# Overhead rail dipping line for cold blackening

**Who and why**
- Small machine shops and toolrooms that blacken batches of their own steel parts. They now carry baskets between loose tanks, which is slow and spills.
- One person works the line by hand. No electricity or compressed air is available.
- Five lines a year. A middle-priced product: well below an automatic plant, but built to last.

**Process**
- Seven baths at room temperature, in this order: degrease, rinse, condition, rinse, blacken, rinse, oil. At least 80 litres each.
- Nine carriers. Eight have holders: six for hung parts, two for loose parts. One carrier is in reserve.
- A loading place that bears 600 N and keeps the holders not in use.

**Loads**
- Payload 10 kg a carrier; static proof load 300 N.
- Hung parts up to 250 mm long. Loose parts from 10 mm across, in a clear space of at least 200 x 300 x 125 mm.
- Work lies at least 30 mm under the bath's surface, and clears the rims by at least 80 mm when raised.
- Loads on carriers pushed together stay 50 mm apart at rest, and don't touch when run together at 0.5 m/s.

**Place**
- Floor area 3.5 x 1.6 m; height up to 2.4 m; tank rims no higher than 1.15 m.
- Dry mass up to 400 kg. Uneven workshop floor, no anchors.
- Splashes of alkaline cleaner, acid blackening solution and oil; damp air.

**Connections**
- Process water at 4 bar, from behind the works' break tank: 5 l/min to each rinse.
- Inlets, drains and overflows: ISO 228 G3/4.

## Design

## What the loads ask for

A holder, its trolley and bar weigh 6 to 7 kg, so a loaded carrier weighs 16 to 17 kg. Eight of these and a bare one make about 135 kg on the rail. The proof case is 300 N on one holder, or about 360 N at the rail.

The water is the larger load. A tank of 420 x 606 mm inside, filled 365 mm deep, holds 93 litres. With its own 14 kg it puts about 1,050 N on its deck. The stand's outer rail, with legs 1,150 mm apart, takes half: 525 / 460 x 1,150² / 8 / 3,070 = 61 MPa.

## Fitting seven baths into 3.5 m

| Layout | Result |
|---|---|
| One row, tanks 450 wide at pitch 460 | 7 x 460 + 1,380 of table = 4,600 mm: too long |
| Two rows, tanks lengthwise | 5 x 640 + 746 for the bends = 3,946 mm: too long |
| Two rows, tanks across the rail | 5 x 460 = 2,300 mm of straight; 3,046 mm overall |

The third fits: five tanks behind, two in front, and the table beside these. An oval rail joins the rows, so carriers circulate and needn't back out past each other. Each tank is 630 deep and stands 35 mm from the middle, clear of the 60 mm posts. Its centre is then at 350 mm, which sets the bend radius.

## An open rail with a bend of R350

A C-track would hide its running faces in damp, acid air. I take an open I-beam, 80 x 46 mm with 5 mm flanges, whose faces can be seen and wiped. Bending a whole I-section to R350 would distort its flanges. So the bend's flanges are cut flat, and only the 4 mm web is rolled. The straights are welded to the same outline. Lugs with M6 screws in 6.2 mm holes hold the joints flush.

Strength is easy on the straights. The section modulus is 19 cm³, and 500 N in the middle of an 800 mm span gives 500 x 800 / 4 / 19,050 = 5 MPa. A third beam, the spine, lies on two posts 1,500 mm apart. Even if it alone took the 1.9 kN of rail, frame and carriers, all at mid-span, it would see 1,900 x 1,500 / 4 / 19,050 = 37 MPa. S235 yields at 235 MPa. An outrigger that alone held 360 N at a bend's apex would see 360 x 375 / 1,815 = 74 MPa; the bend's own twist is to be worked out. Cross arms and outriggers hang the oval from the spine, and struts tie the oval to the posts. All of them leave the rail's underside free.

## Trolleys that stay on and steer

Four 40 mm acetal tyres run on the lower flange. If two took the whole proof load, each would carry 180 N, which is little for a 6001 bearing. Its 12 mm bore leaves 2 mm of metal round the axle's M8 thread.

Two outer rollers and one middle inner roller guide on the straights. Two more inner rollers lie on the bend's arc and steer there. Pads 1 mm under the rail stop a trolley from tipping off when it is pushed low down.

## Lifting by hand

A winch alone lets the load turn and swing. A counterweight adds 13 to 14 kg to each carrier. A square tube that slides on a square bar keeps the load from turning, and its hanger's stops limit the swing along the rail to 5 degrees. A hard push also takes up 2 mm of play in the bar's eye, 22 mm from the stop, which adds about 5 more. The hand lifts up to 14 kg, or about 140 N.

The stroke is 440 mm, in eight steps of 55. Raised, a basket clears the rims by 113 mm; lowered, its rim is 134 mm under the surface.

A sprung hook takes notches in the bar. The load tends to swing it open, so its 4 mm lip hangs behind the bar's wall. The operator must lift first, then press the trigger. The spring gives 24 N x 20 / 44 = 11 N there, rising to about 20 N. A second hook runs in a closed groove and ends the stroke. With both pressed, a rack leaves its bar 6 mm above the 850 mm table.

## Keeping loads apart in the bends

A rack is 342 mm long along the rail. On a straight, a spacer a little longer would do. In a bend, the inner peg tips lie 171 mm ahead and 136 mm from the bend's centre, so two racks touch at 2 x atan(171 / 136) = 103 degrees, or 629 mm along the rail. A 629 mm spacer would keep carriers out of neighbouring tanks, 460 mm apart.

So each loaded trolley wears a bow that reaches inward. Its square ends meet at 438 mm on a straight, and its mitres at 120 degrees in a bend.

## Materials and processes for five lines a year

No piece repays a mould.

| Pieces | Material | Process |
|---|---|---|
| Posts, stands, rail, braces | S235, powder coated, then cavity wax in the open tubes | sawn or laser cut, mostly welded |
| Trolley plates, axles, hanger bars | 304 | laser cut, turned, sawn and milled |
| Slides, hooks, racks, baskets | 316, since they are dipped or dripped on | sawn, laser cut, bent, welded |
| Tanks | PP, 12 and 15 mm | routed, hot-air welded |
| Decks, table top | 12 mm plywood, varnished | routed |
| Tyres, guide rollers | acetal | turned |
| Keeper pads, slide liners | HDPE | turned, milled |
| Buffer bows | PP, 20 mm | laser cut, bent hot |

Bearings, circlips, screws, springy rubber buffers, ball valves, flow regulators and basket mesh are bought. A galvanised angle also crosses the posts at 1,490 mm.

## Water under the decks

There are no cables. Each rinse has an inlet valve and a 5 l/min regulator with check valves, and runs over a standpipe. Over the pipe's 82 mm edge, 5 l/min needs about 7 mm of head; the rim is 43 mm above it. All seven tanks have a drain valve. The lowest fitting is 451 mm above the floor, which leaves room for hoses.

## Erection and service

1. Stand the posts, bolt on the cross braces, then the stands and decks.
2. Lower the top frame on, shim it, and pack the floor pads until the rail is level.
3. Fit the left bend, roll on the trolleys, and close the loop with the right bend.
4. Fit slides, bows and baskets, then tanks and valves.

The brace bolts get only 10 N m, about 6 kN: their thin sleeves would yield at an M8 bolt's full preload. To take a trolley off, one bend is unbolted.

## Check against the brief

| Target | Verdict |
|---|---|
| 3.5 x 1.6 m, 2.4 m high | Frame met: 3,046 x 1,380 x 2,090 mm; racks that hang straight sweep about 3,480 mm from bend to bend, but just over 1 degree of outward lean passes 3,500 mm: the lean must be limited, or the buyer asked for room |
| Rims up to 1.15 m | Met: 1,012 mm |
| 400 kg dry | 320 to 360 kg estimated, without winches; to be weighed with them |
| Seven baths of 80 l | Met: 93 l each, in the order asked |
| Nine carriers, eight holders | Met: nine trolleys, six racks, two basket holders |
| 10 kg payload, 300 N proof | Low stresses worked out for the rail; a rack bar sees 150 x 108.5 / (50 x 5² / 6) = 78 MPa with 300 N spread over its pegs, and a basket bar 150 x 132.5 / (50 x 5² / 6) = 95 MPa; latch and uneven loads to be worked out; proof load to be tested |
| Hung parts of 250 mm, 80 mm over the rims | Met: 93 mm; baskets 113 mm |
| 30 mm under the surface | Met if a part rises no more than 16 mm above its peg; for more, standpipes and fill must be higher |
| Loose parts | Met: 227 x 331 x 143 mm clear, 9 mm mesh openings |
| 50 mm between loads at rest | 96 mm on straights, 65 mm in bends; to be tested where they join |
| No touching at 0.5 m/s | Missed by estimate: peg tips may touch above about 0.4 m/s; the hanger's stops must allow less swing, the angle and the eye's play to be worked out together and tested |
| Loading place, 600 N | 600 N: met, 600 x 570 / 8 / (1,380 x 12² / 6) = 1.3 MPa when spread; taken as a line under one basket at mid-span, 600 x 570 / 4 / (235 x 12² / 6) = 15 MPa, for which the plywood's grade must be chosen. Unused holders: missed, as it keeps them only while no load has to pass |
| No anchors | Met: 320 x 9.81 x 0.66 = 2,070 N m resists 475 N m from a 250 N push at 1.9 m |
| Water, G3/4 | Fittings meet it; flow to be tested |
| One person, no electricity or air | No electricity or air: met, nothing is driven. One person: missed until the winch takes the lift of up to about 140 N |
| Splashes and damp | To be tested; the frame's open tube ends let damp in, where the coating is thin, so cavity wax goes in after coating |
| Middle price | Not costed; to be done with the winches included |
| Built to last | Wear of tyres, liners and latches to be tested |

These weak spots stay open until the changes named are settled:
- Raised handles are at 1,635 mm and the trigger at 1,733 mm, which is high for a short operator. A braked hand winch on each carrier must lift the slide along its bar, worked with the latch from chest height; its fit beside trolley and bow, its mass and its price are to be worked out.
- A loaded carrier can't pass the table until the parked holders are cleared. The manual therefore has holders not in use hang on their own carriers while loads go round. The buyer must be asked whether that will do; if not, they need a stand clear of the loads.
- Nothing but the operator's care ensures that a loaded trolley has its bow. All nine trolleys must have bows bolted on for good: the straights have 2 x 2,300 / 460 = 10 places. How nine carriers move up round the bends with one place free is to be worked out.
- At the two lowest notches only the upper liner guides the slide, so it wobbles more. A closer fit or more overlap is to be worked out.
- Wide work on an outer peg can strike a rinse's standpipe, 20 mm away. The pipe must move toward the corner or get a guard.
- Tank sides may creep outward by an estimated 4.3 mm each, which uses most of the 10 mm between tanks. They need a stiffer rim, as a wider pitch would lengthen the line.

The model below still lacks the winches, the smaller swing, the nine fixed bows and the other changes named. Release waits until these are drawn and tested.

design.py (build123d, millimetres) builds the pieces and their assembly, and ends with product, the parts list, where each made piece names the folder of its shop programs. Its other words: bodies: what moves as one, the first standing still; joins: how the copies of a body hold; joints: a tree, each at 0 in the pose drawn; stops: copies that meet at the end of a range; couples: gears, screws, belts and cables; springs: their two ends; order: each copy with the way it comes from, and how far; show: about six seconds of the product at work; carries: the load of its use; yearly: how many are made in a year; spec: the ratings, loads, sizes and flows of such a product; drives: what moves each axis; tools: tool points with their payload. Part 1 of 3:

FILE: design.py
"""Hand-worked cold-blackening line: an oval overhead rail, nine carriers, seven tanks and a loading table."""
from math import cos, radians, sin, sqrt, tan

from build123d import *


# Stock tube: width, height, wall; free ends are deburred and left open
POST_TUBE = (60, 60, 3)
LEG_TUBE = (40, 40, 3)
STAND_TUBE = (40, 30, 3)
ARM_TUBE = (30, 30, 2)
BRACE_TUBE = (20, 20, 2)
BAR_TUBE = (25, 25, 3)
SLIDE_TUBE = (35, 35, 1.5)
POST, LEG, ARM, BRACE, BAR, SLIDE = (tube[0] for tube in (POST_TUBE, LEG_TUBE, ARM_TUBE, BRACE_TUBE, BAR_TUBE, SLIDE_TUBE))
PLATE_T, PLATE_R = 5, 2
LEAD_IN, SOFT_PRESS, SNUG = 0.5, 0.09, 0.2  # chamfer; interference in acetal; play of what locates
STUD_EDGE = 0.3
CLEAR = {5: 5.5, 6: 6.6, 8: 9, 10: 11}  # clearance holes by thread

# Rail and spine: the outline of IPE 80, welded from flats with closed 3 mm fillets
RAIL_H, FLANGE_W, FLANGE_T, WEB_T = 80, 46, 5, 4
STRAIGHT, BEND_R, RAIL_Z = 2300, 350, 1945
WEB_H = RAIL_H - 2 * FLANGE_T
RAIL_TOP = RAIL_Z + RAIL_H
END_X = STRAIGHT / 2
LUG_W, LUG_H, LUG_SNIPE, LUG_HOLE = 20, 26, 4, 6 + SNUG  # each side of the web at a joint, above the wheels
LUG_Y, LUG_Z = (WEB_T + LUG_W) / 2, RAIL_TOP - FLANGE_T - LUG_H / 2

# Posts, feet and bracing
POST_X, FOOT_L, FOOT_BRACE_LEG = 750, 1200, 260
FOOT_PAD, FOOT_PAD_Y = 80, 570  # all pads are packed on site until the rail is level
FOOT_TOP = PLATE_T + POST
POST_L = RAIL_Z - PLATE_T - FOOT_TOP
HEAD_L, HEAD_BOLT_X, FLANGE_GAUGE = 95, 50, 13  # head plate, reaching inward under the spine
CENTRE_POST_L, CENTRE_PAD, POST_CAP = 595, 70, 57
CROSS_X, CROSS_Z, CROSS_END = 690, 850, 15  # bolts and crossing of the two 45 degree braces
CROSS_HOLE = CROSS_X * sqrt(2)
SLEEVE_D, SLEEVE_CHAMFER = 16, 2  # welded in and dressed flush where a bolt would crush a tube
BRACE_SLEEVE_D = 12  # dropped in through a brace's inner wall
RIVET_NUT_D, RIVET_NUT_L, RIVET_NUT_HEAD, RIVET_NUT_BULGE, RIVET_NUT_THREAD = 7, 11, 10, 1.5, 6  # countersunk M5, as set
TAB_L, TAB_H = 50, 50
TAB_HOLE = POST_X - POST / 2 - CROSS_X
SHELF_L, SHELF_W, SHELF_T, SHELF_TOP, SHELF_END_W, SHELF_HOLE = 1960, 50, 3, 1490, 80, 28

# Top frame
ARM_X = 1115
SPLICE_L, SPLICE_Y = 90, 355
SPLICE_HOLE = 92  # the bend's screw lies in the open, bevelled end
SPLICE_X = ARM_X + ARM / 2
ARM_L = 2 * SPLICE_Y + ARM
APEX_CLEAT = (50, 25, 4, 40)  # angle: legs, wall, length
APEX_X = END_X + BEND_R
APEX_CLEAT_X = APEX_X + FLANGE_W / 2 - APEX_CLEAT[0]
APEX_HOLES = [APEX_X + side * FLANGE_GAUGE - APEX_CLEAT_X for side in (-1, 1)]
OUTRIGGER_L, OUTRIGGER_SLOPE = 375, 6
STRUT_LEG = 310
SHIM_T = 3  # picked from 0 to 6 on erection; the slots in head and strut plates give as much
STRUT_PLATE_X = POST_X + POST / 2 + SHIM_T
STRUT_X = STRUT_PLATE_X + PLATE_T + BRACE / 2
STRUT_PLATE, STRUT_BOLT_PITCH = (50, 125), 90
STRUT_PLATE_Z = RAIL_TOP - STRUT_LEG + 10
RAIL_CLEAT = (40, 85)

# Stands and table
STAND_L, STAND_OUTER_Y, STAND_Z, CROSS_RAIL_X = 2300, 660, 565, 385  # on the tubes' axes
STAND_W, STAND_H, _ = STAND_TUBE
STAND_INNER_Y = (POST + STAND_W) / 2
STAND_D = STAND_OUTER_Y - STAND_INNER_Y
STAND_Y = STAND_INNER_Y + STAND_D / 2
STAND_TOP = STAND_Z + STAND_H / 2
LEG_L = STAND_Z - STAND_H / 2 - PLATE_T
LEG_PAD, KNEE_LEG = 60, 200
TABLE_L, TABLE_TOP = 1340, 850  # a rack that stands on it passes under the hanger bars
TABLE_X = (STAND_L - TABLE_L) / 2
PLY_T, PANEL_D, PANEL_R = 12, 646, 3
TABLE_LEG_L = TABLE_TOP - PLY_T - STAND_H - STAND_TOP
DECK_TOP = STAND_TOP + PLY_T
FRONT_DECK_L = 955
FRONT_DECK_X = (FRONT_DECK_L - STAND_L - STAND_W) / 2
DECK_SCREW_X, TABLE_SCREW_X, PANEL_SINK = (-1100, -300, 300, 1100), (-500, 500), 11.2  # panel screws
FRONT_SCREW_X = [x - FRONT_DECK_X for x in DECK_SCREW_X[:2]]

# Tanks, in the order of the baths: degrease, rinse, condition, rinse, blacken, rinse, oil
TANK_W, TANK_D, TANK_H, TANK_RIM, TANK_EDGE_R, TANK_PITCH = 450, 630, 420, 8, 4, 460
TANK_T, TANK_SIDE_T = 12, 15  # below the bevelled rim; a long side bulges 1.2 when filled and 4.3 after creep
TANKS = [(k * TANK_PITCH, -BEND_R) for k in (-1, -2)] + [(k * TANK_PITCH, BEND_R) for k in range(-2, 3)]
FLOOR_W, FLOOR_D = TANK_W - 2 * TANK_SIDE_T, TANK_D - 2 * TANK_T
PIPE_THREAD, PIPE_PITCH = 26.44, 1.814  # ISO 228 G3/4
SOCKET_D, SOCKET_BORE, SOCKET_L, SOCKET_THREAD_L, SOCKET_RELIEF, SOCKET_LEAD = 32, 18, 32, 18, 4, 1.5  # drains, inlets and overflows
INLET_AT, OVERFLOW_AT = (-165, 250), (120, -250)
OVERFLOW_D, OVERFLOW_WALL, BATH_DEPTH = 32, 3, 365  # standpipe: 5 l/min under 7 of head, 17 l/min at the rim
DECK_PORT = 50
VALVE_D, VALVE_L, VALVE_THREAD_L, VALVE_BALL, VALVE_STEM, VALVE_GRIP = 44, 64, 13, 30, 10, (56, 12, 12)
GASKET_D, GASKET_T, GASKET_SQUEEZE = 24, 2, 0.2
VALVE_SEAT = VALVE_THREAD_L + GASKET_T * (1 - GASKET_SQUEEZE)
REGULATOR_D, REGULATOR_L, REGULATOR_THROAT, REGULATOR_DISC = 36, 65, 2.5, 4  # 5 l/min at 4 bar, and nothing back

# Trolley, measured from the middle of the rail's underside
TROLLEY_X = [-910, -470, *range(-265, 936, 200)]
TROLLEY_T, SHEET_BEND_R = 5, 5
SIDE_Y, SIDE_W, SIDE_LOW, SIDE_WAIST, SIDE_EAR_R = 29, 100, -50, -10, 11
WHEEL_D, WHEEL_W, WHEEL_X, WHEEL_Y, WHEEL_CHAMFER = 40, 15, 30, 8.5, 2  # 3 from the web at the nearest, in a bend
AXLE_Z = FLANGE_T + WHEEL_D / 2
BEARING_BORE, BEARING_RING, BEARING_D, BEARING_W, BEARING_Y = 12, 17.1, 28, 8, 12  # 6001-2RS
TYRE_SEAT, TYRE_LIP = BEARING_D - SOFT_PRESS, 24
TYRE_LIP_W = BEARING_Y - WHEEL_Y
AXLE_D, AXLE_SEAT, AXLE_NOSE, AXLE_FLATS, AXLE_FLAT_L = 16, BEARING_BORE + 0.01, 3, 14, 7
AXLE_L = SIDE_Y - BEARING_Y
AXLE_TAP_DEPTH, AXLE_DRILL, AXLE_DRILL_DEPTH = 13, 6.8, 16
CLIP_GROOVE, CLIP_GROOVE_W, CLIP_D, CLIP_T = 11.5, 1.1, 15.5, 1  # DIN 471 12 x 1
TYRE_GROOVE, TYRE_GROOVE_W, TYRE_CLIP_BORE, TYRE_CLIP_T = 29.4, 1.3, 23.6, 1.2  # DIN 472 28 x 1.2
# Two outer rollers and the middle inner one guide on the straights; the inner end rollers lie on the bend's arc, and steer there
ROLLER_D, ROLLER_L, ROLLER_BORE, ROLLER_X, ROLLER_PLAY = 24, 19.6, 8.2, 70, 1
ROLLER_Y = (FLANGE_W + ROLLER_D) / 2 + ROLLER_PLAY
STEERING_Y = BEND_R - sqrt((BEND_R - (FLANGE_W + ROLLER_D) / 2 - SNUG) ** 2 - ROLLER_X ** 2)
ROLLER_NOTCH, NUT_NOTCH = 27, (21, 9.5)
ROLLERS = [(x, y) for y in (-ROLLER_Y, STEERING_Y) for x in (-ROLLER_X, ROLLER_X)] + [(0, ROLLER_Y)]
# In a bend the outer rollers stand off, and an acetal pad inside the outer side plate takes an inward push
GUIDE_PAD_PLAY, GUIDE_PAD_HOLE, GUIDE_PAD_Z = 2, 8, FLANGE_T / 2
GUIDE_PAD = (16, SIDE_Y - FLANGE_W / 2 - GUIDE_PAD_PLAY, GUIDE_PAD_HOLE, TROLLEY_T)  # head and its height, hole and its depth
PIN_L = 20
ROLLER_SCREW = (8, PIN_L, 6, 11, (13, 5.5, 4))  # ISO 7379: shoulder and its length, thread and its length, head
ROLLER_PLATE_Z, EAR_X, EAR_RIM = -20, (54, 80), 9
# Two pads under the rail keep the wheels down, and glide on it when a push low on the hanger tips the trolley
KEEPER_D, KEEPER_X, KEEPER_GAP, KEEPER_SINK = 44, SIDE_W / 2, 1, (10, 7)
KEEPER_H = -ROLLER_PLATE_Z - TROLLEY_T - KEEPER_GAP
LIP_X, LIP_W, LIP_DROP = 91, 20, 22
BUFFER_D, BUFFER_L, BUFFER_STUD_L, BUFFER_DROP = 15, 8, 10, 13  # these meet where one of two trolleys is bare

# Hanger, measured from its pivot
PIVOT_Z, PIVOT_HOLE, SWING = -37, 8 + SNUG, 5
# The bar's eye is wider than its journals, so a push across the rail leans the hanger, until the eye binds at 9 degrees.
# That stop bears 200 N on lowered handles; in a bath the tank's wall comes first
EYE_D, JOURNAL_D, SPACER_D, SPACER_GAP = 18, 14, 22, 2
EYE_Z, JOURNAL_L = (JOURNAL_D - EYE_D) / 2, BAR / 2 + SPACER_GAP
BAR_L, BAR_HEAD, BAR_WALL = 555, 28, BAR_TUBE[2]
BAR_END = BAR_HEAD - BAR_L
BAR_TAPER, BAR_TAPER_ANGLE = 2.5, 30  # leads the bar into each liner
KEY_HOLE, KEY_Z = 5, BAR_END + 10  # the key passes the liners' slit only, so a slide goes on one way round
BAR_KEY = (7, 3, KEY_HOLE, 8)
SLOT_W, SLOT_L, SLOT_R, SLOT_PITCH, SLOT_COUNT, SLOT_Z = 12, 40, 3, 55, 9, -52
WINDOW_L = BAR / cos(radians(SWING)) + 2 * (ROLLER_PLATE_Z + TROLLEY_T - PIVOT_Z) * tan(radians(SWING))  # ends the swing
WINDOW_W = BAR + 9
SLIDE_Z, LIFT = -33, 7  # the raised slide, and the lift that frees a hook from its sill
STOP_PIN_D, STOP_PIN_WALL = 5, 1  # ISO 8752, as long as the slide is wide
STOP_PIN_Z = SLIDE_Z + LIFT + STOP_PIN_D / 2
STROKE, OVERLAP = (SLOT_COUNT - 1) * SLOT_PITCH, SLIDE_Z - BAR_END
OVERRUN = 2  # from the last notch down to the end catch

# Slide, measured from the middle of its top
SLIDE_L = 520
HANDLE_SPAN, HANDLE_REACH, HANDLE_D, HANDLE_Z = 140, 56, 16, -240
HANDLE = (HANDLE_SPAN, HANDLE_REACH, 24, HANDLE_D, 2)  # with its bend radius and wall
VENT_D, VENT_Z = 3, HANDLE_Z + HANDLE_SPAN / 2  # vents the handles for welding
LINER_W, LINER_R, LINER_BORE, LINER_BORE_R, LINER_L, LINER_LEAD = 31.7, 2, 25.5, 6.2, 55, 1
LINER_Z, LINER_SLIT = (0, -150), 9
BARB_W, BARB_L, BARB_H, BARB_RAMP, BARB_Z, BARB_WINDOW = 24, 5, 0.9, 15, -49, (28, 5.6)  # a slit liner snaps into the tube's back
PORT_W, PORT_L, PORT_Z = 7, 37, -24  # ways for the two hooks, high enough to lift one out

# Two like hooks hold a slide. The latch, on the left, takes the notches; a thumb opens it by the trigger above the handle.
# The end catch, at the back, runs in a closed groove and ends the stroke; it is pressed by itself to take the slide off.
# A hook's lip hangs behind the bar's wall, so neither opens until the load is lifted. Measured from the pivot
LATCH_X, LATCH_Z, LATCH_T, LATCH_SWING, LATCH_PIN = -28, -98, 6, 9, 6
FORK_BACK = -LATCH_X - SLIDE / 2
FORK_H, FORK_W, FORK_BASE, FORK_GAP, FORK_LOW, FORK_CHEEK, FORK_HOLE = 20, 16, 3, 6.4, -28, 9, 6.1
LATCH_SCREW = (LATCH_PIN, FORK_W, 5, 9.5, (10, 4.5, 3))
SPRING_D, SPRING_WIRE, SPRING_COILS, SPRING_L, SPRING_FREE, SPRING_Z = 10, 1.2, 4, 13, 16.5, -20  # 11 to 20 N at the trigger
SPRING_POCKET, SPRING_SEAT = 10.5, 9
HEEL_X, HEEL_Z = SPRING_SEAT - SPRING_L, -11
TANG_H, TANG_X = 4, 2
NOSE_Z, NOSE_PLAY, NOSE_RAMP = 65, 0.7, 25  # the ramp clicks over the notches on the way up
NOSE_LIP, NOSE_RAKE = 4, 30  # a lip that lands on a sill is drawn in by its raked underside
NOSE_ROOT = -LATCH_X - BAR / 2 - NOSE_PLAY
NOSE_FLANK = NOSE_ROOT + BAR_WALL + 2 * NOSE_PLAY
NOSE_X = NOSE_FLANK + NOSE_LIP
LEVER_TOP = NOSE_Z + (NOSE_X - NOSE_ROOT) / tan(radians(NOSE_RAMP))
LEVER_BACK, LEVER_FRONT, LEVER_R, REST_Z, REST_L = -11, 7, 15, 38, 6
TAIL_END = -56
TAIL_X = (FORK_BACK + TAIL_END * sin(radians(LATCH_SWING))) / cos(radians(LATCH_SWING))  # pressed home, the tail stands on the tube
TRIGGER_W, TRIGGER_L, TRIGGER_T, TRIGGER_R, TRIGGER_Z = 20, 30, 4, 5, -44
SILL_Z = SLIDE_Z + LATCH_Z + NOSE_Z  # on the bar: the top notch in its left wall, and the groove in its back
NOTCH_Z = SILL_Z + SLOT_L / 2
END_NOTCH_Z = NOTCH_Z - STROKE - OVERRUN
GROOVE_W, GROOVE_TOP = 9, -34
GROOVE_L, GROOVE_Z = GROOVE_TOP - END_NOTCH_Z, (GROOVE_TOP + END_NOTCH_Z) / 2

# Racks and baskets
CARRY_W, CARRY_T, CARRY_DRAIN = 50, 5, 12
RACK_L, PEG_D, PEG_L, PEG_PITCH, PEG_COUNT, PEG_TIP = 440, 8, 340, 84, 6, 1.5
PEG_TURN, PEG_LEG, PEG_R = 30, 20, 12  # upturned tips keep the work on
PEG_LEVEL = PEG_L - 2 * PEG_LEG * cos(radians(PEG_TURN))
BASKET_BAR_L, HOOK_Y = 360, 150
HOOK_L, HOOK_H, HOOK_T, HOOK_ROOF, HOOK_LIP, HOOK_SEAT, HOOK_SLOT, HOOK_SHIFT = 114, 28, 4, 7, 15, 21, 8, 13
BASKET_W, BASKET_D, BASKET_H, BASKET_R = 235, 345, 150, 12  # width and depth on the rim's axis
ROD_D, WIRE_D, WIRE_PITCH, CROSS_WIRES, LONG_WIRES = 6, 3, 30, 11, 7
MESH, MESH_WIRE, MESH_ACROSS, MESH_ALONG, MESH_UP = 10, 1, 22, 32, 14  # the lining: pitch, wire, and meshes each way
WIRE_R = (ROD_D + WIRE_D) / 2
RIM_Z = (WIRE_D + ROD_D / 2, BASKET_H - ROD_D / 2)
RIM_GAP = 0.2  # at the butt weld
WIRE_TOP = BASKET_H - 1
CORNER_ROD_L = RIM_Z[1] - RIM_Z[0] - ROD_D
BAIL_X, BAIL_H = 45, 57
BAIL_PLAY = BASKET_D / 2 - BASKET_R - HOOK_Y - HOOK_T / 2
# Bent to a U: span, depth, bend radius, diameter
BAIL = (BASKET_D, BAIL_H, BASKET_R, ROD_D)
CROSS_WIRE = (BASKET_W + 2 * WIRE_R, WIRE_TOP - WIRE_D / 2, WIRE_R, WIRE_D)
LONG_WIRE = (BASKET_D - 2 * WIRE_R, WIRE_TOP - 3 * WIRE_D / 2, WIRE_R, WIRE_D)

# Each trolley that carries a slide wears a springy buffer bow on its inner side, which meets the next bow before the loads can meet:
# with its square ends on a straight, and with its mitres in a bend. It comes off only to bunch bare trolleys. Measured as the trolley
BOW_X, BOW_ANGLE, BOW_MITRE = 219, 60, 35  # half the pitch on a straight and in a bend; length of the mitre
BOW_Z, BOW_Y, BOW_HEEL_X, BOW_FACE_Y = -150, 80, 190, 130  # it passes under the struts and behind a bare hanger bar
BOW_T, BOW_W, BOW_R, BOW_BEND_R = 20, 25, 5, 20
BOW_WINDOW_W, BOW_WINDOW_Z = 44, -70  # room for the end catch
BOW_TOP, BOW_NOTCH = -22, 15.6  # the notch locates it on the corners of the pivot nut
BOW_TAB_Y = SIDE_Y + TROLLEY_T + BOW_T
BOW_BEND_Y, BOW_BEND_Z = BOW_TAB_Y + BOW_BEND_R, BOW_Z + BOW_BEND_R
BOW_HOLES = [(side * 36, PIVOT_Z) for side in (-1, 1)]
# The bows of the parked slides hang on a hook under the rear deck
BOW_HOOK_D, BOW_HOOK_R, BOW_HOOK_DROP, BOW_HOOK_L, BOW_HOOK_LIP = 10, 15, 110, 300, 35
BOW_HOOK_Y, SPARE_BOW_Y, SPARE_BOW_PITCH, SPARE_BOW_TILT = 370, 45, 38, 33

# What is parked on the table
PARKED_BASKET, SPARE_BASKET, TAKEN_AWAY = (170, -420), (-78, -330), 900
PARKED_RACKS = [(500 + 132 * k, -413 + 9 * k) for k in range(5)]
PARKED_YAW = -3.5  # slightly askew, so that handles and pegs pass each other

# Fasteners by thread: across flats, bolt head, nut hexagon, nut with its insert; socket heads: diameter, height, key
HEX = {4: (7, 2.8, 3.2, 5), 5: (8, 3.5, 4.7, 6.2), 6: (10, 4, 5.2, 7), 8: (13, 5.3, 6.8, 9.2), 10: (16, 6.4, 8.4, 11.4)}
CAP_HEAD = {5: (8.5, 5, 4), 6: (10, 6, 5), 8: (13, 8, 6)}
BUTTON_HEAD = {8: (14, 4.4, 5)}
JAM_NUT = (6, 10, 3)  # ISO 4035: thread, across flats, height
WING_SCREW = (6, 25, (13, 10, 8), (33, 17, 2.5))  # DIN 316: thread, length; boss: foot, top, height; wings: span, height, thickness
WASHER = (25, 10.5, 4)  # DIN 7349, which bridges the weld round a sleeve

ON_Z = (Align.CENTER, Align.CENTER, Align.MIN)
UNDER_Z = (Align.CENTER, Align.CENTER, Align.MAX)
FROM_CORNER = (Align.MIN, Align.MIN)


# ---------------------------------------------------------------- shapes that many pieces share
def tube_section(size, plane):
    width, height, wall = size
    with BuildSketch(plane) as section:
        RectangleRounded(width, height, 2 * wall)
        RectangleRounded(width - 2 * wall, height - 2 * wall, wall, mode=Mode.SUBTRACT)
    return section.sketch


def lying_tube(size, length, mitre=(0, 0), bevel=(0, 0)):
    """A tube along x, about the origin; its two ends lean by mitre across y and by bevel across z."""
    with BuildPart() as tube:
        extrude(tube_section(size, Plane.YZ), amount=length / 2 + max(size), both=True)
        for way, across, up in zip((-1, 1), mitre, bevel):
            outward = Vector(1, -tan(radians(across)), -tan(radians(up))) * way
            split(bisect_by=Plane((way * length / 2, 0, 0), z_dir=outward), keep=Keep.BOTTOM)
    return tube.part


def upright_tube(size, length):
    with BuildPart() as tube:
        extrude(tube_section(size, Plane.XY), amount=length)
    return tube.part


def corner_brace(leg):
    """A 45 degree brace; its short side, +z, looks into the corner."""
    return lying_tube(BRACE_TUBE, leg * sqrt(2), bevel=(45, -45))


def mitred_rail(length, screws=(), bolts=()):
    """One side of a stand's frame, +y inward, with rivet nuts on top for its panel."""
    with BuildPart() as rail:
        add(lying_tube(STAND_TUBE, length, mitre=(45, -45)))
        for x in screws:
            with Locations((x, 0, STAND_H / 2)):
                CounterSinkHole(RIVET_NUT_D / 2, RIVET_NUT_HEAD / 2, depth=STAND_H / 2, counter_sink_angle=90)
        for x in bolts:
            with Locations(Pos(x, 0, 0) * Rot(90, 0, 0)):
                Hole(SLEEVE_D / 2)
    return rail.part


def plain_plate(length, width, radius=PLATE_R):
    with BuildPart() as plate:
        with BuildSketch():
            RectangleRounded(length, width, radius)
        extrude(amount=PLATE_T)
    return plate.part


def angle_section(width, height, wall):
    with BuildSketch(Plane.YZ) as section:
        Rectangle(width, wall, align=FROM_CORNER)
        Rectangle(wall, height, align=FROM_CORNER)
    return section.sketch


def half_ring(width):
    with BuildSketch() as arc:
        Circle(BEND_R + width / 2)
        Circle(BEND_R - width / 2, mode=Mode.SUBTRACT)
        split(bisect_by=Plane.YZ)
    return arc.sketch


def bush(outside, bore, length, edge=0):
    with BuildPart() as ring:
        Cylinder(outside / 2, length, align=ON_Z)
        Hole(bore / 2)
        if edge:
            chamfer(ring.edges().filter_by(GeomType.CIRCLE), edge)
    return ring.part


def stud(head, height, hole, depth):
    """An acetal button whose shank, below z = 0, is pressed into a hole."""
    with BuildPart() as button:
        Cylinder(head / 2, height, align=ON_Z)
        Cylinder((hole + SOFT_PRESS) / 2, depth, align=UNDER_Z)
        chamfer(button.edges().sort_by(Axis.Z)[0], LEAD_IN)
        chamfer(button.edges().sort_by(Axis.Z)[-1], STUD_EDGE)
    return button.part


def crush_sleeve(length):
    """A tube with a weld chamfer at each end."""
    with BuildPart() as sleeve:
        Cylinder(SLEEVE_D / 2, length, align=ON_Z)
        chamfer(sleeve.edges().filter_by(GeomType.CIRCLE), SLEEVE_CHAMFER)
        Hole(CLEAR[10] / 2)
    return sleeve.part


def bent_u(span, depth, radius, diameter, wall=0):
    """A U of rod or tube: its ends stand on z = 0, span apart along x."""
    with BuildPart() as bow:
        with BuildLine(Plane.XZ):
            FilletPolyline((-span / 2, 0), (-span / 2, depth), (span / 2, depth), (span / 2, 0), radius=radius)
        with BuildSketch(), Locations((-span / 2, 0)):
            Circle(diameter / 2)
            if wall:
                Circle(diameter / 2 - wall, mode=Mode.SUBTRACT)
        sweep()
    return bow.part


def spaced(count, pitch):
    return [(k - (count - 1) / 2) * pitch for k in range(count)]


# ---------------------------------------------------------------- posts and bracing
def make_foot_pad():
    return plain_plate(FOOT_PAD, FOOT_PAD)


def make_foot():
    return lying_tube(POST_TUBE, FOOT_L)


def make_post():
    with BuildPart() as post:
        extrude(tube_section(POST_TUBE, Plane.XY), amount=POST_L)
        with Locations(Plane.XZ), Locations((0, STAND_Z - FOOT_TOP)):
            Hole(SLEEVE_D / 2)
        with Locations(Plane.YZ), Locations((0, STRUT_PLATE_Z - FOOT_TOP)), GridLocations(0, STRUT_BOLT_PITCH, 1, 2):
            Hole(SLEEVE_D / 2)
        with Locations(Plane((0, POST / 2, SHELF_TOP - SHELF_HOLE - FOOT_TOP), z_dir=(0, 1, 0))):
            CounterSinkHole(RIVET_NUT_D / 2, RIVET_NUT_HEAD / 2, depth=POST / 2, counter_sink_angle=90)
    return post.part


def make_post_sleeve():
    return crush_sleeve(POST)


def make_foot_brace():
    return corner_brace(FOOT_BRACE_LEG)


def make_brace_tab():
    with BuildPart() as tab:
        with BuildSketch() as outline:
            Rectangle(TAB_L, TAB_H, align=(Align.MIN, Align.CENTER))
            fillet(outline.vertices().group_by(Axis.X)[-1], TAB_L - TAB_HOLE)
            with Locations((TAB_HOLE, 0)):
                Circle(CLEAR[8] / 2, mode=Mode.SUBTRACT)
        extrude(amount=PLATE_T)
    return tab.part


def make_head_plate():
    with BuildPart() as plate:
        with BuildSketch():
            with Locations(((POST - HEAD_L) / 2, 0)):
                RectangleRounded(HEAD_L, POST, PLATE_T)
            with Locations((-HEAD_BOLT_X, 0)), GridLocations(0, 2 * FLANGE_GAUGE, 1, 2):
                SlotCenterToCenter(2 * SHIM_T, CLEAR[8], mode=Mode.SUBTRACT)
        extrude(amount=PLATE_T)
    return plate.part


def make_centre_post():
    with BuildPart() as post:
        extrude(tube_section(POST_TUBE, Plane.XY), amount=CENTRE_POST_L)
        with Locations(Plane.XZ), Locations((0, STAND_Z - PLATE_T)):
            Hole(SLEEVE_D / 2)
    return post.part


def make_centre_pad():
    return plain_plate(CENTRE_PAD, CENTRE_PAD)


def make_post_cap():
    return plain_plate(POST_CAP, POST_CAP, PLATE_T)


def make_cross_brace():
    with BuildPart() as brace:
        extrude(tube_section(BRACE_TUBE, Plane.YZ), amount=CROSS_HOLE + CROSS_END, both=True)
        with GridLocations(CROSS_HOLE, 0, 3, 1):
            Hole(CLEAR[8] / 2)
            with Locations((0, 0, BRACE / 2)):
                Hole((BRACE_SLEEVE_D + SNUG) / 2, depth=BRACE / 2)
    return brace.part


def make_brace_sleeve():
    return bush(BRACE_SLEEVE_D, CLEAR[8], BRACE - BRACE_TUBE[2])


def make_brace_spacer():
    return bush(BRACE, CLEAR[8], PLATE_T)


def make_shelf_bar():
    with BuildPart() as bar:
        extrude(angle_section(SHELF_W, SHELF_W, SHELF_T), amount=SHELF_L / 2, both=True)
        with Locations((0, SHELF_HOLE)), GridLocations(2 * POST_X, 0, 2, 1):
            Hole(CLEAR[5] / 2)
    return bar.part


def make_shelf_end():
    with BuildPart() as plate:
        with BuildSketch() as outline:
            Polygon((0, 0), (SHELF_W, 0), (SHELF_W, SHELF_END_W), (0, SHELF_W), align=None)
            fillet(outline.vertices(), PLATE_R)
        extrude(amount=SHELF_T)
    return plate.part


# ---------------------------------------------------------------- rail and top frame
def make_rail_flange():
    with BuildPart() as flange:
        Box(STRAIGHT, FLANGE_W, FLANGE_T, align=ON_Z)
    return flange.part


def make_spine_flange():
    with BuildPart() as flange:
        Box(STRAIGHT, FLANGE_W, FLANGE_T, align=ON_Z)
        with GridLocations(2 * (POST_X - HEAD_BOLT_X), 2 * FLANGE_GAUGE, 2, 2):
            Hole(CLEAR[8] / 2)
    return flange.part


def make_rail_web():
    with BuildPart() as web:
        Box(STRAIGHT, WEB_T, WEB_H, align=ON_Z)
    return web.part


def make_bend_flange():
    with BuildPart() as flange:
        extrude(half_ring(FLANGE_W), amount=FLANGE_T)
    return flange.part


def make_bend_top_flange():
    with BuildPart() as flange:
        extrude(half_ring(FLANGE_W), amount=FLANGE_T)
        with Locations((SPLICE_X + SPLICE_HOLE - END_X, 0)), GridLocations(0, 2 * SPLICE_Y, 1, 2):
            Hole(CLEAR[8] / 2)
        with Locations((BEND_R, 0)), GridLocations(2 * FLANGE_GAUGE, 0, 2, 1):
            Hole(CLEAR[8] / 2)
    return flange.part


def make_bend_web():
    with BuildPart() as web:
        extrude(half_ring(WEB_T), amount=WEB_H)
    return web.part


def make_rail_lug():
    """Its upper corners clear the fillet between web and flange."""
    with BuildPart() as lug:
        with BuildSketch() as outline:
            Rectangle(LUG_W, LUG_H)
            chamfer(outline.vertices().group_by(Axis.Y)[-1], LUG_SNIPE)
        extrude(amount=PLATE_T)
        Hole(LUG_HOLE / 2)
    return lug.part


def make_cross_arm():
    return lying_tube(ARM_TUBE, ARM_L)


def make_rail_splice():
    with BuildPart() as splice:
        add(lying_tube(ARM_TUBE, SPLICE_L, bevel=(0, -45)))
        with Locations((SPLICE_HOLE - SPLICE_L / 2, 0)):
            Hole(CLEAR[8] / 2)
    return splice.part


def make_outrigger():
    return lying_tube(ARM_TUBE, OUTRIGGER_L, bevel=(0, -OUTRIGGER_SLOPE))


def make_outrigger_cleat():
    *legs, length = APEX_CLEAT
    with BuildPart() as cleat:
        extrude(angle_section(*legs), amount=length / 2, both=True)
        with Locations([(0, y) for y in APEX_HOLES]):
            Hole(CLEAR[8] / 2)
    return cleat.part


def make_strut():
    return corner_brace(STRUT_LEG)


def make_rail_cleat():
    return plain_plate(*RAIL_CLEAT)


def make_strut_plate():
    with BuildPart() as plate:
        add(plain_plate(*STRUT_PLATE))
        with BuildSketch(), GridLocations(0, STRUT_BOLT_PITCH, 1, 2):
            SlotCenterToCenter(2 * SHIM_T, CLEAR[10], rotation=90)
        extrude(amount=PLATE_T, mode=Mode.SUBTRACT)
    return plate.part


def make_strut_shim():
    with BuildPart() as shim:
        with BuildSketch():
            RectangleRounded(*STRUT_PLATE, PLATE_R)
            with GridLocations(0, STRUT_BOLT_PITCH, 1, 2):
                Circle(CLEAR[10] / 2, mode=Mode.SUBTRACT)
        extrude(amount=SHIM_T)
    return shim.part


# ---------------------------------------------------------------- stands and table
def make_outer_rail():
    return mitred_rail(STAND_L, DECK_SCREW_X)


def make_inner_rail():
    return mitred_rail(STAND_L, DECK_SCREW_X, bolts=spaced(3, POST_X))


def make_stand_sleeve():
    return crush_sleeve(STAND_W)


def make_end_rail():
    return mitred_rail(STAND_D)


def make_table_rail():
    return mitred_rail(TABLE_L, TABLE_SCREW_X)


def make_cross_rail():
    return lying_tube(STAND_TUBE, STAND_D - STAND_W)


def make_leg():
    return upright_tube(LEG_TUBE, LEG_L)


def make_table_leg():
    return upright_tube(LEG_TUBE, TABLE_LEG_L)


def make_leg_pad():
    return plain_plate(LEG_PAD, LEG_PAD)


def make_knee_brace():
    return corner_brace(KNEE_LEG)


def deck_ports(centre_x, side):
    """Where the pipes of that side's tanks pass its deck."""
    return [(x + dx - centre_x, y + dy - side * STAND_Y)
            for k, (x, y) in enumerate(TANKS) if y * side > 0
            for dx, dy in ([(0, 0), INLET_AT, OVERFLOW_AT] if k % 2 else [(0, 0)])]


def panel_screws(xs):
    return [(x, y) for y in spaced(2, STAND_D) for x in xs]


def panel(length, screws, ports=()):
    with BuildPart() as board:
        with BuildSketch():
            RectangleRounded(length, PANEL_D, PANEL_R)
            for port in ports:
                with Locations(port):
                    Circle(DECK_PORT / 2, mode=Mode.SUBTRACT)
        extrude(amount=-PLY_T)
        with Locations(panel_screws(screws)):
            CounterSinkHole(CLEAR[5] / 2, PANEL_SINK / 2, counter_sink_angle=90)
    return board.part


def make_rear_deck():
    return panel(STAND_L + STAND_W, DECK_SCREW_X, deck_ports(0, 1))


def make_front_deck():
    return panel(FRONT_DECK_L, FRONT_SCREW_X, deck_ports(FRONT_DECK_X, -1))


def make_table_top():
    return panel(TABLE_L + STAND_W, TABLE_SCREW_X)


# ---------------------------------------------------------------- tanks
def make_tank_side():
    """z = 0 is the wetted face; the rim is bevelled, so that drips run back."""
    with BuildPart() as side:
        Box(TANK_D, TANK_H, TANK_SIDE_T, align=UNDER_Z)
        chamfer(side.edges().group_by(Axis.Y)[-1].sort_by(Axis.Z)[-1], TANK_SIDE_T - TANK_RIM)
        fillet(side.edges().filter_by(Axis.Y).group_by(Axis.Z)[0], TANK_EDGE_R)
    return side.part


def make_tank_end():
    with BuildPart() as end:
        Box(FLOOR_W, TANK_H, TANK_T, align=UNDER_Z)
        chamfer(end.edges().group_by(Axis.Y)[-1].sort_by(Axis.Z)[-1], TANK_T - TANK_RIM)
    return end.part


def make_tank_floor():
    with BuildPart() as floor:
        Box(FLOOR_W, FLOOR_D, TANK_T, align=UNDER_Z)
        Hole(SOCKET_D / 2)
    return floor.part


def make_rinse_floor():
    with BuildPart() as floor:
        add(make_tank_floor())
        with Locations(INLET_AT):
            Hole(SOCKET_D / 2)
        with Locations(OVERFLOW_AT):
            Hole(OVERFLOW_D / 2)
    return floor.part


def make_tank_socket():
    """Welded flush into a tank's floor at z = 0; the male thread ends in a relief."""
    with BuildPart() as socket:
        Cylinder(SOCKET_D / 2, SOCKET_L, align=ON_Z)
        with Locations((0, 0, SOCKET_L)):
            Cylinder(PIPE_THREAD / 2 - SOCKET_LEAD, SOCKET_RELIEF, align=ON_Z)
        with Locations((0, 0, SOCKET_L + SOCKET_RELIEF)):
            Cylinder(PIPE_THREAD / 2, SOCKET_THREAD_L - SOCKET_RELIEF, align=ON_Z)
        chamfer(socket.edges().sort_by(Axis.Z)[-1], SOCKET_LEAD)
        Hole(SOCKET_BORE / 2)
    return socket.part


def make_overflow_pipe():
    return bush(OVERFLOW_D, OVERFLOW_D - 2 * OVERFLOW_WALL, BATH_DEPTH)


def make_valve_body():
    with BuildPart() as body:
        Cylinder(VALVE_D / 2, VALVE_L)
        Hole(SOCKET_BORE / 2)
        with Locations([(0, 0, z) for z in spaced(2, VALVE_L)]):
            Hole(PIPE_THREAD / 2, depth=VALVE_SEAT)
        Sphere(VALVE_BALL / 2 + 0.05, mode=Mode.SUBTRACT)
        Cylinder(VALVE_STEM / 2 + 0.05, VALVE_D, rotation=(90, 0, 0), align=ON_Z, mode=Mode.SUBTRACT)
    return body.part


def make_valve_ball():
    with BuildPart() as ball:
        Sphere(VALVE_BALL / 2)
        Cylinder(VALVE_STEM / 2, VALVE_D / 2 + 2, rotation=(90, 0, 0), align=ON_Z)
        Hole(SOCKET_BORE / 2)
        with Locations(Plane.XZ.offset(VALVE_D / 2 + 2)):
            Box(*VALVE_GRIP, rotation=(0, 0, 90), align=ON_Z)
    return ball.part


def make_flow_regulator():
    """z = 0 is the end of its male thread."""
    with BuildPart() as body:
        Cylinder(PIPE_THREAD / 2, SOCKET_THREAD_L, align=UNDER_Z)
        chamfer(body.edges().sort_by(Axis.Z)[-1], SOCKET_LEAD)
        with Locations((0, 0, -REGULATOR_L)):
            Cylinder(REGULATOR_D / 2, REGULATOR_L - SOCKET_THREAD_L, align=ON_Z)
            Hole(PIPE_THREAD / 2, depth=VALVE_SEAT)
        Hole(SOCKET_BORE / 2, depth=REGULATOR_L - VALVE_SEAT - REGULATOR_DISC)  # without its two check cartridges
        Hole(REGULATOR_THROAT / 2)
    return body.part


def make_valve_gasket():
    return bush(GASKET_D, SOCKET_BORE, GASKET_T)


# ---------------------------------------------------------------- trolley and hanger
def side_plate_blank():
    with BuildPart() as plate:
        with BuildSketch() as outline:
            half = [(SIDE_W / 2, SIDE_LOW), (SIDE_W / 2, SIDE_WAIST), (WHEEL_X + SIDE_EAR_R, AXLE_Z)]
            Polygon(*half, *[(-x, y) for x, y in reversed(half)], align=None)
            fillet(outline.vertices().group_by(Axis.Y)[0], PLATE_T)
            with Locations((0, AXLE_Z)):
                SlotCenterToCenter(2 * WHEEL_X, 2 * SIDE_EAR_R)
                with GridLocations(2 * WHEEL_X, 0, 2, 1):
                    Circle((8 + SNUG) / 2, mode=Mode.SUBTRACT)
            with Locations((0, PIVOT_Z)):
                Circle((PIVOT_HOLE + SNUG) / 2, mode=Mode.SUBTRACT)
        extrude(amount=TROLLEY_T)
    return plate.part


def make_side_plate():
    with BuildPart() as plate:
        add(side_plate_blank())
        with Locations((0, GUIDE_PAD_Z)):
            Hole(GUIDE_PAD_HOLE / 2)
    return plate.part


def inner_side_plate_blank():
    with BuildPart() as plate:
        add(side_plate_blank())
        with Locations((0, ROLLER_PLATE_Z)):
            Box(ROLLER_NOTCH, RAIL_H, TROLLEY_T, align=(Align.CENTER, Align.MIN, Align.MIN), mode=Mode.SUBTRACT)
            Box(*NUT_NOTCH, TROLLEY_T, align=(Align.CENTER, Align.MAX, Align.MIN), mode=Mode.SUBTRACT)
    return plate.part


def make_inner_side_plate():
    with BuildPart() as plate:
        add(inner_side_plate_blank())
        with Locations(BOW_HOLES):
            Hole(WING_SCREW[0] / 2)
    return plate.part


def roller_plate_outline(reach):
    """The flat of the roller plate, with its two lips running out to x = reach."""
    with BuildSketch() as outline:
        Rectangle(2 * EAR_X[1], 2 * SIDE_Y)
        with Locations((0, (STEERING_Y - ROLLER_Y) / 2)), GridLocations(sum(EAR_X), 0, 2, 1):
            RectangleRounded(EAR_X[1] - EAR_X[0], STEERING_Y + ROLLER_Y + 2 * EAR_RIM, EAR_RIM)
        with Locations((0, ROLLER_Y)):
            RectangleRounded(ROLLER_NOTCH - SNUG, 2 * EAR_RIM, PLATE_R)
        Rectangle(2 * reach, LIP_W)
        RectangleRounded(WINDOW_L, WINDOW_W, PLATE_R, mode=Mode.SUBTRACT)
    return outline.sketch


def make_roller_plate():
    with BuildPart() as plate:
        root = LIP_X - TROLLEY_T - SHEET_BEND_R
        with BuildSketch(Plane.XZ):
            with Locations((root, -SHEET_BEND_R)):
                Circle(SHEET_BEND_R + TROLLEY_T)
                Circle(SHEET_BEND_R, mode=Mode.SUBTRACT)
                Rectangle(LIP_W, LIP_W, align=FROM_CORNER, mode=Mode.INTERSECT)
            with Locations((LIP_X - TROLLEY_T, -LIP_DROP)):
                Rectangle(TROLLEY_T, LIP_DROP - SHEET_BEND_R, align=FROM_CORNER)
        extrude(amount=LIP_W / 2, both=True)
        mirror(about=Plane.YZ)
        extrude(roller_plate_outline(root), amount=TROLLEY_T)
        with Locations(ROLLERS):
            Hole(6 / 2)
        with Locations((-KEEPER_X, 0), (KEEPER_X, 0)):
            Hole(5 / 2)
        with Locations(Plane.YZ), Locations((0, -BUFFER_DROP)):
            Hole(4 / 2)
    return plate.part


def make_stub_axle():
    """z = 0 is the bearing's face toward the web."""
    with BuildPart() as axle:
        with Locations((0, 0, -AXLE_NOSE)):
            Cylinder(AXLE_SEAT / 2, AXLE_NOSE + BEARING_W, align=ON_Z)
        chamfer(axle.edges().sort_by(Axis.Z)[0], LEAD_IN)
        with Locations((0, 0, BEARING_W)):
            Cylinder(AXLE_D / 2, AXLE_L - BEARING_W, align=ON_Z)
        with BuildSketch():
            Circle(AXLE_D / 2)
            Circle(CLIP_GROOVE / 2, mode=Mode.SUBTRACT)
        extrude(amount=-CLIP_GROOVE_W, mode=Mode.SUBTRACT)
        with Locations((0, 0, AXLE_L)):
            Hole(8 / 2, depth=AXLE_TAP_DEPTH)
            Hole(AXLE_DRILL / 2, depth=AXLE_DRILL_DEPTH)
            with GridLocations(AXLE_FLATS + AXLE_D, 0, 2, 1):
                Box(AXLE_D, AXLE_D, AXLE_FLAT_L, align=UNDER_Z, mode=Mode.SUBTRACT)
    return axle.part


def make_tyre():
    with BuildPart() as tyre:
        Cylinder(WHEEL_D / 2, WHEEL_W, align=ON_Z)
        chamfer(tyre.edges().sort_by(Axis.Z)[0], WHEEL_CHAMFER)
        with Locations((0, 0, WHEEL_W)):
            CounterBoreHole(TYRE_LIP / 2, TYRE_SEAT / 2, WHEEL_W - TYRE_LIP_W)
        chamfer(tyre.edges().group_by(Axis.Z)[-1], LEAD_IN)
        with Locations((0, 0, TYRE_LIP_W + BEARING_W)):
            Cylinder(TYRE_GROOVE / 2, TYRE_GROOVE_W, align=ON_Z, mode=Mode.SUBTRACT)
    return tyre.part


def make_bearing_inner_ring():
    return bush(BEARING_RING, BEARING_BORE, BEARING_W)


def make_bearing_outer_ring():
    return bush(BEARING_D, BEARING_RING + 0.1, BEARING_W)


def split_ring(outside, bore, length, gap):
    with BuildPart() as ring:
        add(bush(outside, bore, length))
        Box(outside, gap, length, align=(Align.MIN, Align.CENTER, Align.MIN), mode=Mode.SUBTRACT)
    return ring.part


def make_circlip():
    return split_ring(CLIP_D, CLIP_GROOVE, CLIP_T, 2)  # without its lugs


def make_tyre_clip():
    return split_ring(TYRE_GROOVE, TYRE_CLIP_BORE, TYRE_CLIP_T, 6)  # without its lugs


def make_guide_roller():
    return bush(ROLLER_D, ROLLER_BORE, ROLLER_L, LEAD_IN)


def make_guide_pad():
    return stud(*GUIDE_PAD)


def make_keeper_pad():
    with BuildPart() as pad:
        Cylinder(KEEPER_D / 2, KEEPER_H, align=ON_Z)
        chamfer(pad.edges().sort_by(Axis.Z)[-1], WHEEL_CHAMFER)
        with Locations((0, 0, KEEPER_H)):
            CounterBoreHole(CLEAR[5] / 2, KEEPER_SINK[0] / 2, KEEPER_SINK[1])
    return pad.part


def make_buffer():
    with BuildPart() as buffer:
        Cylinder(BUFFER_D / 2, BUFFER_L, align=ON_Z)
        fillet(buffer.edges().sort_by(Axis.Z)[-1], PLATE_R)
        Cylinder(4 / 2, BUFFER_STUD_L, align=UNDER_Z)
    return buffer.part


def bow_outline():
    """The level part of a bow, from the end of its bend; each mitre points at the centre of a rail bend."""
    mitre = radians(BOW_ANGLE)
    corner = (BOW_X, BEND_R - BOW_X / tan(mitre))
    tip = (BOW_X - BOW_MITRE * sin(mitre), corner[1] + BOW_MITRE * cos(mitre))
    leg = [(BOW_WINDOW_W / 2, BOW_Y), (BOW_WINDOW_W / 2, BOW_BEND_Y), (SIDE_W / 2, BOW_BEND_Y), (SIDE_W / 2, BOW_Y)]
    half = [*leg, (BOW_HEEL_X, BOW_Y), (BOW_X, BOW_FACE_Y), corner, tip, (tip[0], BOW_FACE_Y), (BOW_HEEL_X - BOW_W, BOW_Y + BOW_W)]
    with BuildSketch() as outline:
        Polygon(*half, *[(-x, y) for x, y in reversed(half)], align=None)
        fillet(outline.vertices().filter_by_position(Axis.Y, BOW_Y, BOW_FACE_Y), BOW_R)
        fillet(outline.vertices().sort_by(Axis.Y)[-4:], PLATE_R)
    return outline.sketch


def bow_tab_outline():
    """The upright part of a bow, from the end of its bend."""
    with BuildSketch() as outline:
        with Locations((0, BOW_BEND_Z)):
            Rectangle(SIDE_W, BOW_TOP - BOW_BEND_Z, align=(Align.CENTER, Align.MIN))
            RectangleRounded(BOW_WINDOW_W, 2 * (BOW_WINDOW_Z - BOW_BEND_Z), BOW_R, mode=Mode.SUBTRACT)
        with Locations((0, BOW_TOP)):
            SlotCenterToCenter(2 * (BOW_TOP - PIVOT_Z), BOW_NOTCH, rotation=90, mode=Mode.SUBTRACT)
        fillet(outline.vertices().group_by(Axis.Y)[-1], BOW_R)
    return outline.sketch


def make_buffer_bow():
    with BuildPart() as bow:
        with BuildSketch(Plane.XY.offset(BOW_BEND_Z)), Locations((0, BOW_TAB_Y - BOW_T / 2)):
            Rectangle(SIDE_W, BOW_T)
            Rectangle(BOW_WINDOW_W, BOW_T, mode=Mode.SUBTRACT)
        revolve(axis=Axis((0, BOW_BEND_Y, BOW_BEND_Z), X), revolution_arc=90)
        extrude(Plane.XY.offset(BOW_Z) * bow_outline(), amount=-BOW_T)
        extrude(Plane.XZ.offset(-BOW_TAB_Y) * bow_tab_outline(), amount=BOW_T)
        with Locations(Plane.XZ), Locations(BOW_HOLES):
            Hole(CLEAR[6] / 2)
    return bow.part


def make_bow_hook():
    with BuildPart() as hook:
        with BuildLine(Plane.YZ):
            FilletPolyline((0, 0), (0, -BOW_HOOK_DROP), (BOW_HOOK_L, -BOW_HOOK_DROP), (BOW_HOOK_L, BOW_HOOK_LIP - BOW_HOOK_DROP), radius=BOW_HOOK_R)
        with BuildSketch():
            Circle(BOW_HOOK_D / 2)
        sweep()
        chamfer(hook.faces().filter_by(GeomType.PLANE).edges(), PEG_TIP)
    return hook.part


def make_hanger_bar():
    with BuildPart() as bar:
        extrude(tube_section(BAR_TUBE, Plane.XY.offset(BAR_HEAD)), amount=-BAR_L)
        for z, diameter in ((EYE_Z, EYE_D), (STOP_PIN_Z, STOP_PIN_D)):
            with Locations(Plane.XZ), Locations((0, z)):
                Hole(diameter / 2)
        for face, way, top in ((Plane.XZ, 1, SLOT_Z), (Plane.YZ, -1, NOTCH_Z)):  # slots in front, the latch's notches on the left
            with BuildSketch(face), Locations([(0, top - k * SLOT_PITCH) for k in range(SLOT_COUNT)]):
                RectangleRounded(SLOT_W, SLOT_L, SLOT_R)
            extrude(amount=way * BAR, mode=Mode.SUBTRACT)
        with BuildSketch(Plane.XZ):  # the end catch's groove in the back, and the notch that closes it
            with Locations((0, GROOVE_Z)):
                RectangleRounded(GROOVE_W, GROOVE_L, SLOT_R)
            with Locations((0, END_NOTCH_Z)):
                RectangleRounded(SLOT_W, SLOT_L, SLOT_R)
        extrude(amount=-BAR, mode=Mode.SUBTRACT)
        with Locations(Plane.YZ.offset(BAR / 2)), Locations((0, KEY_Z)):
            Hole(KEY_HOLE / 2, depth=BAR / 2)
        for way in (X, Y, -X, -Y):
            taper = Plane(way * (BAR / 2 - BAR_TAPER) + Z * BAR_END, z_dir=way - Z * tan(radians(BAR_TAPER_ANGLE)))
            split(bisect_by=taper, keep=Keep.BOTTOM)
    return bar.part


def make_bar_key():
    return stud(*BAR_KEY)

def make_hanger_spacer():
    """Two of them meet inside the bar, so that the bolt clamps the side plates through solid metal."""
    with BuildPart() as spacer:
        Cylinder(JOURNAL_D / 2, JOURNAL_L, align=ON_Z)
        chamfer(spacer.edges().sort_by(Axis.Z)[0], SNUG)
        with Locations((0, 0, JOURNAL_L)):
            Cylinder(SPACER_D / 2, SIDE_Y - JOURNAL_L, align=ON_Z)
        Hole(PIVOT_HOLE / 2)
    return spacer.part


def make_stop_pin():
    return split_ring(STOP_PIN_D, STOP_PIN_D - 2 * STOP_PIN_WALL, SLIDE, SNUG)


# ---------------------------------------------------------------- slide and latch
def hook_port(face, width):
    with BuildSketch(face) as port, Locations((0, PORT_Z)):
        SlotOverall(PORT_L, width, rotation=90)
    return port.sketch


def make_slide_tube():
    with BuildPart() as tube:
        extrude(tube_section(SLIDE_TUBE, Plane.XY), amount=-SLIDE_L)
        for face in (Plane.YZ, Plane.XZ):
            extrude(hook_port(face, PORT_W), amount=-SLIDE, mode=Mode.SUBTRACT)
        with BuildSketch(Plane.XZ), Locations([(0, z + BARB_Z) for z in LINER_Z]):
            SlotOverall(*BARB_WINDOW)
        extrude(amount=-SLIDE, mode=Mode.SUBTRACT)
        with Locations(Plane.YZ), Locations((0, VENT_Z)):
            Hole(VENT_D / 2)
    return tube.part


def make_handle():
    return bent_u(*HANDLE)


def liner_outline(barbed=False):
    with BuildSketch() as outline:
        RectangleRounded(LINER_W, LINER_W, LINER_R)
        if barbed:
            with Locations((0, LINER_W / 2)):
                Trapezoid(BARB_W, BARB_H, BARB_RAMP, align=(Align.CENTER, Align.MIN))
    return outline.sketch


def make_slide_liner():
    """The slit lets it be squeezed into the tube, and lets the bar's key through."""
    with BuildPart() as liner:
        extrude(liner_outline(), amount=-LINER_L)
        extrude(Pos(0, 0, BARB_Z) * liner_outline(barbed=True), amount=BARB_L / 2, both=True)
        with BuildSketch():
            RectangleRounded(LINER_BORE, LINER_BORE, LINER_BORE_R)
        extrude(amount=-LINER_L, mode=Mode.SUBTRACT)
        chamfer(liner.faces().sort_by(Axis.Z)[-1].inner_wires()[0].edges(), LINER_LEAD)
        chamfer(liner.faces().sort_by(Axis.Z)[0].outer_wire().edges(), LINER_LEAD)
        with Locations((LINER_W / 2, 0)):
            Box(LINER_W / 2, LINER_SLIT, LINER_L, align=UNDER_Z, mode=Mode.SUBTRACT)
        for face in (Plane.YZ, Plane.XZ):
            extrude(hook_port(face, LINER_SLIT), amount=-LINER_W, mode=Mode.SUBTRACT)
    return liner.part


def make_latch_fork():
    floor = FORK_BACK - FORK_BASE
    with BuildPart() as fork:
        with BuildSketch(Plane.XZ), Locations((FORK_BACK, FORK_CHEEK)):
            Rectangle(FORK_BASE, FORK_CHEEK - FORK_LOW, align=Align.MAX)
            Rectangle(FORK_H, 2 * FORK_CHEEK, align=Align.MAX)
        extrude(amount=FORK_W / 2, both=True)
        with Locations((floor, 0, 0)):
            Box(FORK_H, FORK_GAP, 2 * FORK_CHEEK, align=(Align.MAX, Align.CENTER, Align.CENTER), mode=Mode.SUBTRACT)
        with Locations(Plane.YZ.offset(floor)), Locations((0, SPRING_Z)):
            Hole(SPRING_POCKET / 2, depth=SPRING_SEAT - floor)
        with Locations(Plane.XZ):
            Hole(FORK_HOLE / 2)
    return fork.part


def lever_outline():
    tang, rest = TANG_H / 2, REST_L / 2
    lip = NOSE_Z - NOSE_LIP
    back = [(LEVER_BACK, LEVER_TOP), (LEVER_BACK, TAIL_END)]
    tail = [(TAIL_X, TAIL_END), (TAIL_X, TAIL_END + REST_L), (HEEL_X, TRIGGER_Z)]
    heel = [(HEEL_X, SPRING_Z - tang), (TANG_X, SPRING_Z - tang), (TANG_X, SPRING_Z + tang), (HEEL_X, SPRING_Z + tang), (HEEL_X, HEEL_Z)]
    eye = [(LEVER_FRONT - PLATE_R, -LEVER_FRONT), (LEVER_FRONT, 0)]
    foot = [(LEVER_FRONT, REST_Z - REST_L), (FORK_BACK, REST_Z - rest), (FORK_BACK, REST_Z + rest), (LEVER_FRONT, REST_Z + REST_L)]
    throat = (LEVER_FRONT, NOSE_Z)
    nose = [(NOSE_FLANK, NOSE_Z), (NOSE_FLANK, lip), (NOSE_X, lip - NOSE_LIP * tan(radians(NOSE_RAKE))), (NOSE_X, NOSE_Z), (NOSE_ROOT, LEVER_TOP)]
    with BuildSketch() as outline:
        Polygon(*back, *tail, *heel, *eye, *foot, throat, *nose, align=None)
        for corner, radius in ((back[0], LEVER_R), (throat, LATCH_T / 2)):
            fillet(outline.vertices().sort_by_distance((*corner, 0))[0], radius)
        Circle((LATCH_PIN + SNUG) / 2, mode=Mode.SUBTRACT)
    return outline.sketch


def make_latch_lever():
    with BuildPart() as lever:
        extrude(Plane.XZ * lever_outline(), amount=LATCH_T / 2, both=True)
    return lever.part


def make_trigger():
    with BuildPart() as trigger:
        with BuildSketch():
            RectangleRounded(TRIGGER_W, TRIGGER_L, TRIGGER_R)
        extrude(amount=TRIGGER_T)
    return trigger.part


def make_latch_spring():
    return bush(SPRING_D, SPRING_D - 2 * SPRING_WIRE, SPRING_L)  # the coil's envelope


# ---------------------------------------------------------------- racks and baskets
def carrying_bar(length):
    with BuildPart() as bar:
        Box(length, CARRY_W, CARRY_T, align=ON_Z)
        Hole(CARRY_DRAIN / 2)  # the slide drains here
    return bar.part


def make_rack_bar():
    return carrying_bar(RACK_L)


def make_basket_bar():
    return carrying_bar(BASKET_BAR_L)


def make_rack_peg():
    rise = PEG_LEG * sin(radians(PEG_TURN))
    with BuildPart() as peg:
        with BuildLine(Plane.XZ) as path:
            FilletPolyline((rise, -PEG_L / 2), (0, -PEG_LEVEL / 2), (0, PEG_LEVEL / 2), (rise, PEG_L / 2), radius=PEG_R)
        with BuildSketch(Plane(path.line @ 0, z_dir=path.line % 0)):
            Circle(PEG_D / 2)
        sweep()
        chamfer(peg.faces().filter_by(GeomType.PLANE).edges(), PEG_TIP)
    return peg.part


def make_basket_hook():
    """Two bayonet slots: the bails go up, across, and drop behind the lips."""
    hanging = (Align.CENTER, Align.MAX)
    with BuildPart() as hook:
        with BuildSketch():
            RectangleRounded(HOOK_L, HOOK_H, PLATE_R, align=hanging)
            for x in (-BAIL_X, BAIL_X):
                with Locations((x, -(HOOK_ROOF + HOOK_SEAT) / 2)):
                    SlotOverall(HOOK_SEAT - HOOK_ROOF, HOOK_SLOT, rotation=90, mode=Mode.SUBTRACT)
                with Locations((x + HOOK_SHIFT / 2, -HOOK_ROOF)):
                    Rectangle(HOOK_SHIFT, HOOK_LIP - HOOK_ROOF, align=hanging, mode=Mode.SUBTRACT)
                with Locations((x + HOOK_SHIFT, -HOOK_ROOF)):
                    RectangleRounded(HOOK_SLOT, HOOK_H, PLATE_R / 2, align=hanging, mode=Mode.SUBTRACT)
        extrude(amount=HOOK_T)
    return hook.part


def make_basket_rim():
    x, y = BASKET_W / 2, BASKET_D / 2
    with BuildPart() as rim:
        with BuildLine():
            FilletPolyline((WIRE_PITCH / 2, y), (x, y), (x, -y), (-x, -y), (-x, y), (WIRE_PITCH / 2 - RIM_GAP, y), radius=BASKET_R)
        with BuildSketch(Plane.YZ.offset(WIRE_PITCH / 2)), Locations((y, 0)):
            Circle(ROD_D / 2)
        sweep()
    return rim.part


def make_corner_rod():
    with BuildPart() as rod:
        Cylinder(ROD_D / 2, CORNER_ROD_L, align=ON_Z)
    return rod.part


def make_bail():
    return bent_u(*BAIL)


def make_cross_wire():
    return bent_u(*CROSS_WIRE)


def make_long_wire():
    return bent_u(*LONG_WIRE)


def mesh_panel(columns, rows):
    with BuildPart() as mesh:
        with BuildSketch():  # square wires in one layer
            Rectangle(columns * MESH + MESH_WIRE, rows * MESH + MESH_WIRE)
            with GridLocations(MESH, MESH, columns, rows):
                Rectangle(MESH - MESH_WIRE, MESH - MESH_WIRE, mode=Mode.SUBTRACT)
        extrude(amount=MESH_WIRE, clean=False)
    return mesh.part


def make_floor_mesh():
    return mesh_panel(MESH_ACROSS, MESH_ALONG)


def make_side_mesh():
    return mesh_panel(MESH_ALONG, MESH_UP)


def make_end_mesh():
    return mesh_panel(MESH_ACROSS, MESH_UP)


# ---------------------------------------------------------------- standard parts
def make_hex_bolt(thread, length):
    flats, head, *_ = HEX[thread]
    with BuildPart() as bolt:
        with BuildSketch():
            RegularPolygon(flats / 2, 6, major_radius=False)
        extrude(amount=head)
        Cylinder(thread / 2, length, align=UNDER_Z)
    return bolt.part


def make_lock_nut(thread):
    flats, _, hexagon, height = HEX[thread]
    with BuildPart() as nut:
        with BuildSketch():
            RegularPolygon(flats / 2, 6, major_radius=False)
        extrude(amount=hexagon)
        Cylinder(0.45 * flats, height, align=ON_Z)
        Hole(thread / 2)
    return nut.part


def key_socket(key, top):
    with BuildSketch(Plane.XY.offset(top)) as socket:
        RegularPolygon(key / 2, 6, major_radius=False)
    return socket.sketch
